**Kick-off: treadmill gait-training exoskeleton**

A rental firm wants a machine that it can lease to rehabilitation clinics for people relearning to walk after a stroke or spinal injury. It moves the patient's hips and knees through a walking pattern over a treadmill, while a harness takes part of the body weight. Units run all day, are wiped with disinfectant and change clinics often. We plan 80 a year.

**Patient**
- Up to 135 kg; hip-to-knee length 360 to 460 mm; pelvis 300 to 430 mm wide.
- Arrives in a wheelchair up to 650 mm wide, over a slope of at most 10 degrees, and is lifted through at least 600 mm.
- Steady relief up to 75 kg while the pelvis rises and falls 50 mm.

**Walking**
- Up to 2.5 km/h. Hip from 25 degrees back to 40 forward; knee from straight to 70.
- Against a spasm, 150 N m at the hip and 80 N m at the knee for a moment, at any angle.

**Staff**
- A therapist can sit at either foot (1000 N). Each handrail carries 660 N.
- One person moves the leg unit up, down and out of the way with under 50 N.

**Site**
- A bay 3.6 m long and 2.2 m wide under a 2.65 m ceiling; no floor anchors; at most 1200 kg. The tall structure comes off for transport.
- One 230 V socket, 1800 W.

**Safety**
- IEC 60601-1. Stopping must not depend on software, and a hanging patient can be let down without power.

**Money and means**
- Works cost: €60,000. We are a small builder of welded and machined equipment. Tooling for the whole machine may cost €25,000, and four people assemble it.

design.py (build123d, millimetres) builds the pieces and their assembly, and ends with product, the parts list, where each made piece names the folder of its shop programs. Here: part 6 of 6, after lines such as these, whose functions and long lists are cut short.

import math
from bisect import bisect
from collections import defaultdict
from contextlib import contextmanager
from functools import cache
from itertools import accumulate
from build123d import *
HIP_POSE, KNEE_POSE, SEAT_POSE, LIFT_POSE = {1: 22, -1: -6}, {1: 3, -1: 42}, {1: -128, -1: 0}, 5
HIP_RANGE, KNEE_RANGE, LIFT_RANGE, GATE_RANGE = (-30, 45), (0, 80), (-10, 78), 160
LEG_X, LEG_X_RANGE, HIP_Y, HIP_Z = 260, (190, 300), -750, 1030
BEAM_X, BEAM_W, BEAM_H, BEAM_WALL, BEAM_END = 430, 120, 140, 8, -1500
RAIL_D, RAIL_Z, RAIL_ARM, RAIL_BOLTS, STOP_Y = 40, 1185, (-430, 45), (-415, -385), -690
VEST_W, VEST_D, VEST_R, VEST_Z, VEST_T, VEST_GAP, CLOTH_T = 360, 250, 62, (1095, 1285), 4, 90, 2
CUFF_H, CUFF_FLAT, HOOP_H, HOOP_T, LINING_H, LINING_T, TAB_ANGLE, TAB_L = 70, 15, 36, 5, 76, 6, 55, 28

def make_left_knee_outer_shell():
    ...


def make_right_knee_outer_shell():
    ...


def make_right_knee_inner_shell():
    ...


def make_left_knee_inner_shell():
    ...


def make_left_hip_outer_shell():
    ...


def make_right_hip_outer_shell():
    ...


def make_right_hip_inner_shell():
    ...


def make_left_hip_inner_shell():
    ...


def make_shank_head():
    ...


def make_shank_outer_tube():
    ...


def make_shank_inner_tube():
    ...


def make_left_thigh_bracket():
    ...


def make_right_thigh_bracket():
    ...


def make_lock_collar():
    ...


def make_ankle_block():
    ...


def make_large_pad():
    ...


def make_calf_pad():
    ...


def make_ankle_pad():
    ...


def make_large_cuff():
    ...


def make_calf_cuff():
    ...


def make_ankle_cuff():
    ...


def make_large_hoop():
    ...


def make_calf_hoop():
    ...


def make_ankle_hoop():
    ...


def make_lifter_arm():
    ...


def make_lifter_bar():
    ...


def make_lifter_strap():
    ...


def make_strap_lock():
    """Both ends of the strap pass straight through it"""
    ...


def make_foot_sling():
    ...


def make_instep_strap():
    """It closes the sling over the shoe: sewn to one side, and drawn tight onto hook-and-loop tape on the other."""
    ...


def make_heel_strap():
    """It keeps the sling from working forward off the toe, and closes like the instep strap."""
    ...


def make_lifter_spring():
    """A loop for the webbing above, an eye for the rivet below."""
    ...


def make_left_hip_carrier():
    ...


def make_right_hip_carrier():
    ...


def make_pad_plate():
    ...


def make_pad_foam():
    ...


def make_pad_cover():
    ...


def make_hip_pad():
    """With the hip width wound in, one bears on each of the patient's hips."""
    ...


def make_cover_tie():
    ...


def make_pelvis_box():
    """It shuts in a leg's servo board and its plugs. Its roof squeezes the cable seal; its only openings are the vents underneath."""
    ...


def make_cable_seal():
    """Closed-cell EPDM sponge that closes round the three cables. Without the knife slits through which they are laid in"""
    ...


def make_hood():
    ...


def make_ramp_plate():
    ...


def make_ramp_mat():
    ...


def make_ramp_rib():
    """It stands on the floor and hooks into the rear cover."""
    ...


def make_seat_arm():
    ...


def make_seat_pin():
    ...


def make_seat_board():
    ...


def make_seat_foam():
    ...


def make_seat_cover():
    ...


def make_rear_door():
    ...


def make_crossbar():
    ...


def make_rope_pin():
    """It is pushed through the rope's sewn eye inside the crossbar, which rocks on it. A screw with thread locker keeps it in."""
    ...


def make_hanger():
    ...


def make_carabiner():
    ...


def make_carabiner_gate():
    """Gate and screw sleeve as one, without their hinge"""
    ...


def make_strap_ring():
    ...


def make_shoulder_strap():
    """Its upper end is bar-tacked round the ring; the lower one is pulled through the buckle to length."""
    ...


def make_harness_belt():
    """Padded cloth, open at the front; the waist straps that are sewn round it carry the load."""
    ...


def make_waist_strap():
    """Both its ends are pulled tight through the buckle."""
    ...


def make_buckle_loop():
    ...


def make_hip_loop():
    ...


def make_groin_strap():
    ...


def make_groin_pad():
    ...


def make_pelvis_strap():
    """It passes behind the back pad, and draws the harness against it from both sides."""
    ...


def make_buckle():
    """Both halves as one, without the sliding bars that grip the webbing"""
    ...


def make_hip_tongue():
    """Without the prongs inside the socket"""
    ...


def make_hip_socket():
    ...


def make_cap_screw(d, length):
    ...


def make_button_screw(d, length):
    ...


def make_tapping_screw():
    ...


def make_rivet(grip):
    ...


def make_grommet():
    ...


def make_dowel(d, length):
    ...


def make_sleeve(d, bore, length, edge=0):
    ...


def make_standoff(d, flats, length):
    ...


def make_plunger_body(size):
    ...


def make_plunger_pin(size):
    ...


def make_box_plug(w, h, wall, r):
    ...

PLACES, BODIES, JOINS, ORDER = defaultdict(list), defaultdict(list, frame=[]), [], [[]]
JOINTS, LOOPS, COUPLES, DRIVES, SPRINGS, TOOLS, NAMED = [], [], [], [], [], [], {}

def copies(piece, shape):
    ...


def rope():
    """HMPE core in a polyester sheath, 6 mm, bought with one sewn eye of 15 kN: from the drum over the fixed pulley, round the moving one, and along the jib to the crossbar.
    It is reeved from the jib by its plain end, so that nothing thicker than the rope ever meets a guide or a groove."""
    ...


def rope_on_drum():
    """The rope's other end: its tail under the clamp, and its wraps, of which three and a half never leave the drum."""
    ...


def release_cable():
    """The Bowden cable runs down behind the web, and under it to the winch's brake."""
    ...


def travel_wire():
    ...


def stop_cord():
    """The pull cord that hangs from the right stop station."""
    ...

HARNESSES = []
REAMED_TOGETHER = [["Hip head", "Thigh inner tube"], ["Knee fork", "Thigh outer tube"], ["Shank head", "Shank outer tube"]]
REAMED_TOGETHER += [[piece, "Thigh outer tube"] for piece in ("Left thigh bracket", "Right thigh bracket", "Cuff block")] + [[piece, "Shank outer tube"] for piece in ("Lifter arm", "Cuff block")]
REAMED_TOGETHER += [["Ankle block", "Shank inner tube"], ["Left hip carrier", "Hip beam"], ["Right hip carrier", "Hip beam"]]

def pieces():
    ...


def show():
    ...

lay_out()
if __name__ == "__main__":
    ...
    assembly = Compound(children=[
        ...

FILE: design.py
        *copies("Cuff rivet", make_rivet(CLOTH_T + 1.5 + HOOP_T)),  # Cuff rivet
        *copies("Left thigh bracket", make_left_thigh_bracket()),  # Left thigh bracket
        *copies("Shank head", make_shank_head()),  # Shank head
        *copies("Cap screw M6x12", make_cap_screw(6, 12)),  # Cap screw M6x12
        *copies("Leg plunger body", make_plunger_body("Leg")),  # Leg plunger body
        *copies("Leg plunger pin", make_plunger_pin("Leg")),  # Leg plunger pin
        *copies("Shank outer tube", make_shank_outer_tube()),  # Shank outer tube
        *copies("Lifter arm", make_lifter_arm()),  # Lifter arm
        *copies("Lifter bar", make_lifter_bar()),  # Lifter bar
        *copies("Lifter spring", make_lifter_spring()),  # Lifter spring
        *copies("Lifter strap", make_lifter_strap()),  # Lifter strap
        *copies("Strap lock", make_strap_lock()),  # Strap lock
        *copies("Foot sling", make_foot_sling()),  # Foot sling
        *copies("Instep strap", make_instep_strap()),  # Instep strap
        *copies("Heel strap", make_heel_strap()),  # Heel strap
        *copies("Sling rivet", make_rivet(CLOTH_T + 1.6)),  # Sling rivet
        *copies("Calf hoop", make_calf_hoop()),  # Calf hoop
        *copies("Calf cuff", make_calf_cuff()),  # Calf cuff
        *copies("Calf pad", make_calf_pad()),  # Calf pad
        *copies("Lock collar", make_lock_collar()),  # Lock collar
        *copies("Shank inner tube", make_shank_inner_tube()),  # Shank inner tube
        *copies("Ankle block", make_ankle_block()),  # Ankle block
        *copies("Ankle hoop", make_ankle_hoop()),  # Ankle hoop
        *copies("Ankle cuff", make_ankle_cuff()),  # Ankle cuff
        *copies("Ankle pad", make_ankle_pad()),  # Ankle pad
        *copies("Large hoop", make_large_hoop()),  # Large hoop
        *copies("Large cuff", make_large_cuff()),  # Large cuff
        *copies("Large pad", make_large_pad()),  # Large pad
        *copies("Cover standoff M4x8", make_standoff(4, 7, 8)),  # Cover standoff M4x8
        *copies("Left hip inner shell", make_left_hip_inner_shell()),  # Left hip inner shell
        *copies("Grommet", make_grommet()),  # Grommet
        *copies("Button screw M4x8", make_button_screw(4, 8)),  # Button screw M4x8
        *copies("Cover standoff M4x20", make_standoff(4, 7, 20)),  # Cover standoff M4x20
        *copies("Left knee inner shell", make_left_knee_inner_shell()),  # Left knee inner shell
        *copies("Cover tie", make_cover_tie()),  # Cover tie
        *copies("Button screw M3x8", make_button_screw(3, 8)),  # Button screw M3x8
        *copies("Dowel 10x30", make_dowel(10, 30)),  # Dowel 10x30
        *copies("Left hip carrier", make_left_hip_carrier()),  # Left hip carrier
        *copies("Cap screw M8x70", make_cap_screw(8, 70)),  # Cap screw M8x70
        *copies("Cap screw M5x30", make_cap_screw(5, 30)),  # Cap screw M5x30
        *copies("Cap screw M5x35", make_cap_screw(5, 35)),  # Cap screw M5x35
        *copies("Right thigh bracket", make_right_thigh_bracket()),  # Right thigh bracket
        *copies("Right hip inner shell", make_right_hip_inner_shell()),  # Right hip inner shell
        *copies("Right knee inner shell", make_right_knee_inner_shell()),  # Right knee inner shell
        *copies("Right hip carrier", make_right_hip_carrier()),  # Right hip carrier
        *copies("Pad plate", make_pad_plate()),  # Pad plate
        *copies("Pad foam", make_pad_foam()),  # Pad foam
        *copies("Pad cover", make_pad_cover()),  # Pad cover
        *copies("Pelvis strap", make_pelvis_strap()),  # Pelvis strap
        *copies("Hip tongue", make_hip_tongue()),  # Hip tongue
        *copies("Hip pad", make_hip_pad()),  # Hip pad
        *copies("Left hip outer shell", make_left_hip_outer_shell()),  # Left hip outer shell
        *copies("Left knee outer shell", make_left_knee_outer_shell()),  # Left knee outer shell
        *copies("Pelvis box", make_pelvis_box()),  # Pelvis box
        *copies("Cable seal", make_cable_seal()),  # Cable seal
        *copies("Right hip outer shell", make_right_hip_outer_shell()),  # Right hip outer shell

        *copies("Right knee outer shell", make_right_knee_outer_shell()),  # Right knee outer shell
        *copies("Rear door", make_rear_door()),  # Rear door
        *copies("Hood", make_hood()),  # Hood
        *copies("Button screw M6x12", make_button_screw(6, 12)),  # Button screw M6x12
        *copies("Seat arm", make_seat_arm()),  # Seat arm
        *copies("Seat pin", make_seat_pin()),  # Seat pin
        *copies("Thrust washer", make_sleeve(62, 38, 1.5)),  # Thrust washer
        *copies("Seat board", make_seat_board()),  # Seat board
        *copies("Tapping screw", make_tapping_screw()),  # Tapping screw
        *copies("Seat foam", make_seat_foam()),  # Seat foam
        *copies("Seat cover", make_seat_cover()),  # Seat cover
        *copies("Ramp plate", make_ramp_plate()),  # Ramp plate
        *copies("Ramp rib", make_ramp_rib()),  # Ramp rib
        *copies("Ramp mat", make_ramp_mat()),  # Ramp mat
        *copies("Crossbar", make_crossbar()),  # Crossbar
        *copies("Hanger", make_hanger()),  # Hanger
        *copies("Rope pin", make_rope_pin()),  # Rope pin
        *copies("Pin washer", make_sleeve(24, 8.4, 2)),  # Pin washer
        *copies("Crossbar plug", make_box_plug(40, 55, 3, 5)),  # Crossbar plug
        *copies("Carabiner", make_carabiner()),  # Carabiner
        *copies("Carabiner gate", make_carabiner_gate()),  # Carabiner gate
        *copies("Strap ring", make_strap_ring()),  # Strap ring
        *copies("Shoulder strap", make_shoulder_strap()),  # Shoulder strap
        *copies("Harness belt", make_harness_belt()),  # Harness belt
        *copies("Groin strap", make_groin_strap()),  # Groin strap
        *copies("Groin pad", make_groin_pad()),  # Groin pad
        *copies("Waist strap", make_waist_strap()),  # Waist strap
        *copies("Hip socket", make_hip_socket()),  # Hip socket
        *copies("Hip loop", make_hip_loop()),  # Hip loop
        *copies("Buckle", make_buckle()),  # Buckle
        *copies("Buckle loop", make_buckle_loop()),  # Buckle loop
    ])

    product = {
        "name": "Treadmill gait training exoskeleton",
        "yearly": 80,
        "pieces": pieces(),
        "bodies": BODIES,
        "joins": JOINS,
        "joints": JOINTS,
        "loops": LOOPS,
        "stops": [{"joint": "lift", "at": end - LIFT_POSE, "between": pair} for end, pair in zip(LIFT_RANGE, (["Gas spring tube-1", "Gas spring buffer-1"], ["Lift arm-1", "Stop sleeve-1"]))],
        "couples": COUPLES,
        "drives": DRIVES,
        "tools": TOOLS,
        "springs": SPRINGS,
        "cables": [rope(), rope_on_drum(), release_cable(), travel_wire(), stop_cord()],
        "harnesses": HARNESSES,
        "tolerances": {"together": REAMED_TOGETHER},
        "order": ORDER[0],
        "show": show(),
        "carries": [{"on": ["Crossbar-1"], "newtons": 1325}, {"on": ["Running deck-1"], "newtons": 1325}],
        "spec": {"size": [None, 3250, 2400], "grams": 1000000, "volts": 230, "watts": 1800,
                 "loads": [{"on": "Seat board-2", "newtons": 1000}, {"on": "Handrail-1", "newtons": 660, "at": [BEAM_X, HIP_Y, RAIL_Z]}]},
    }
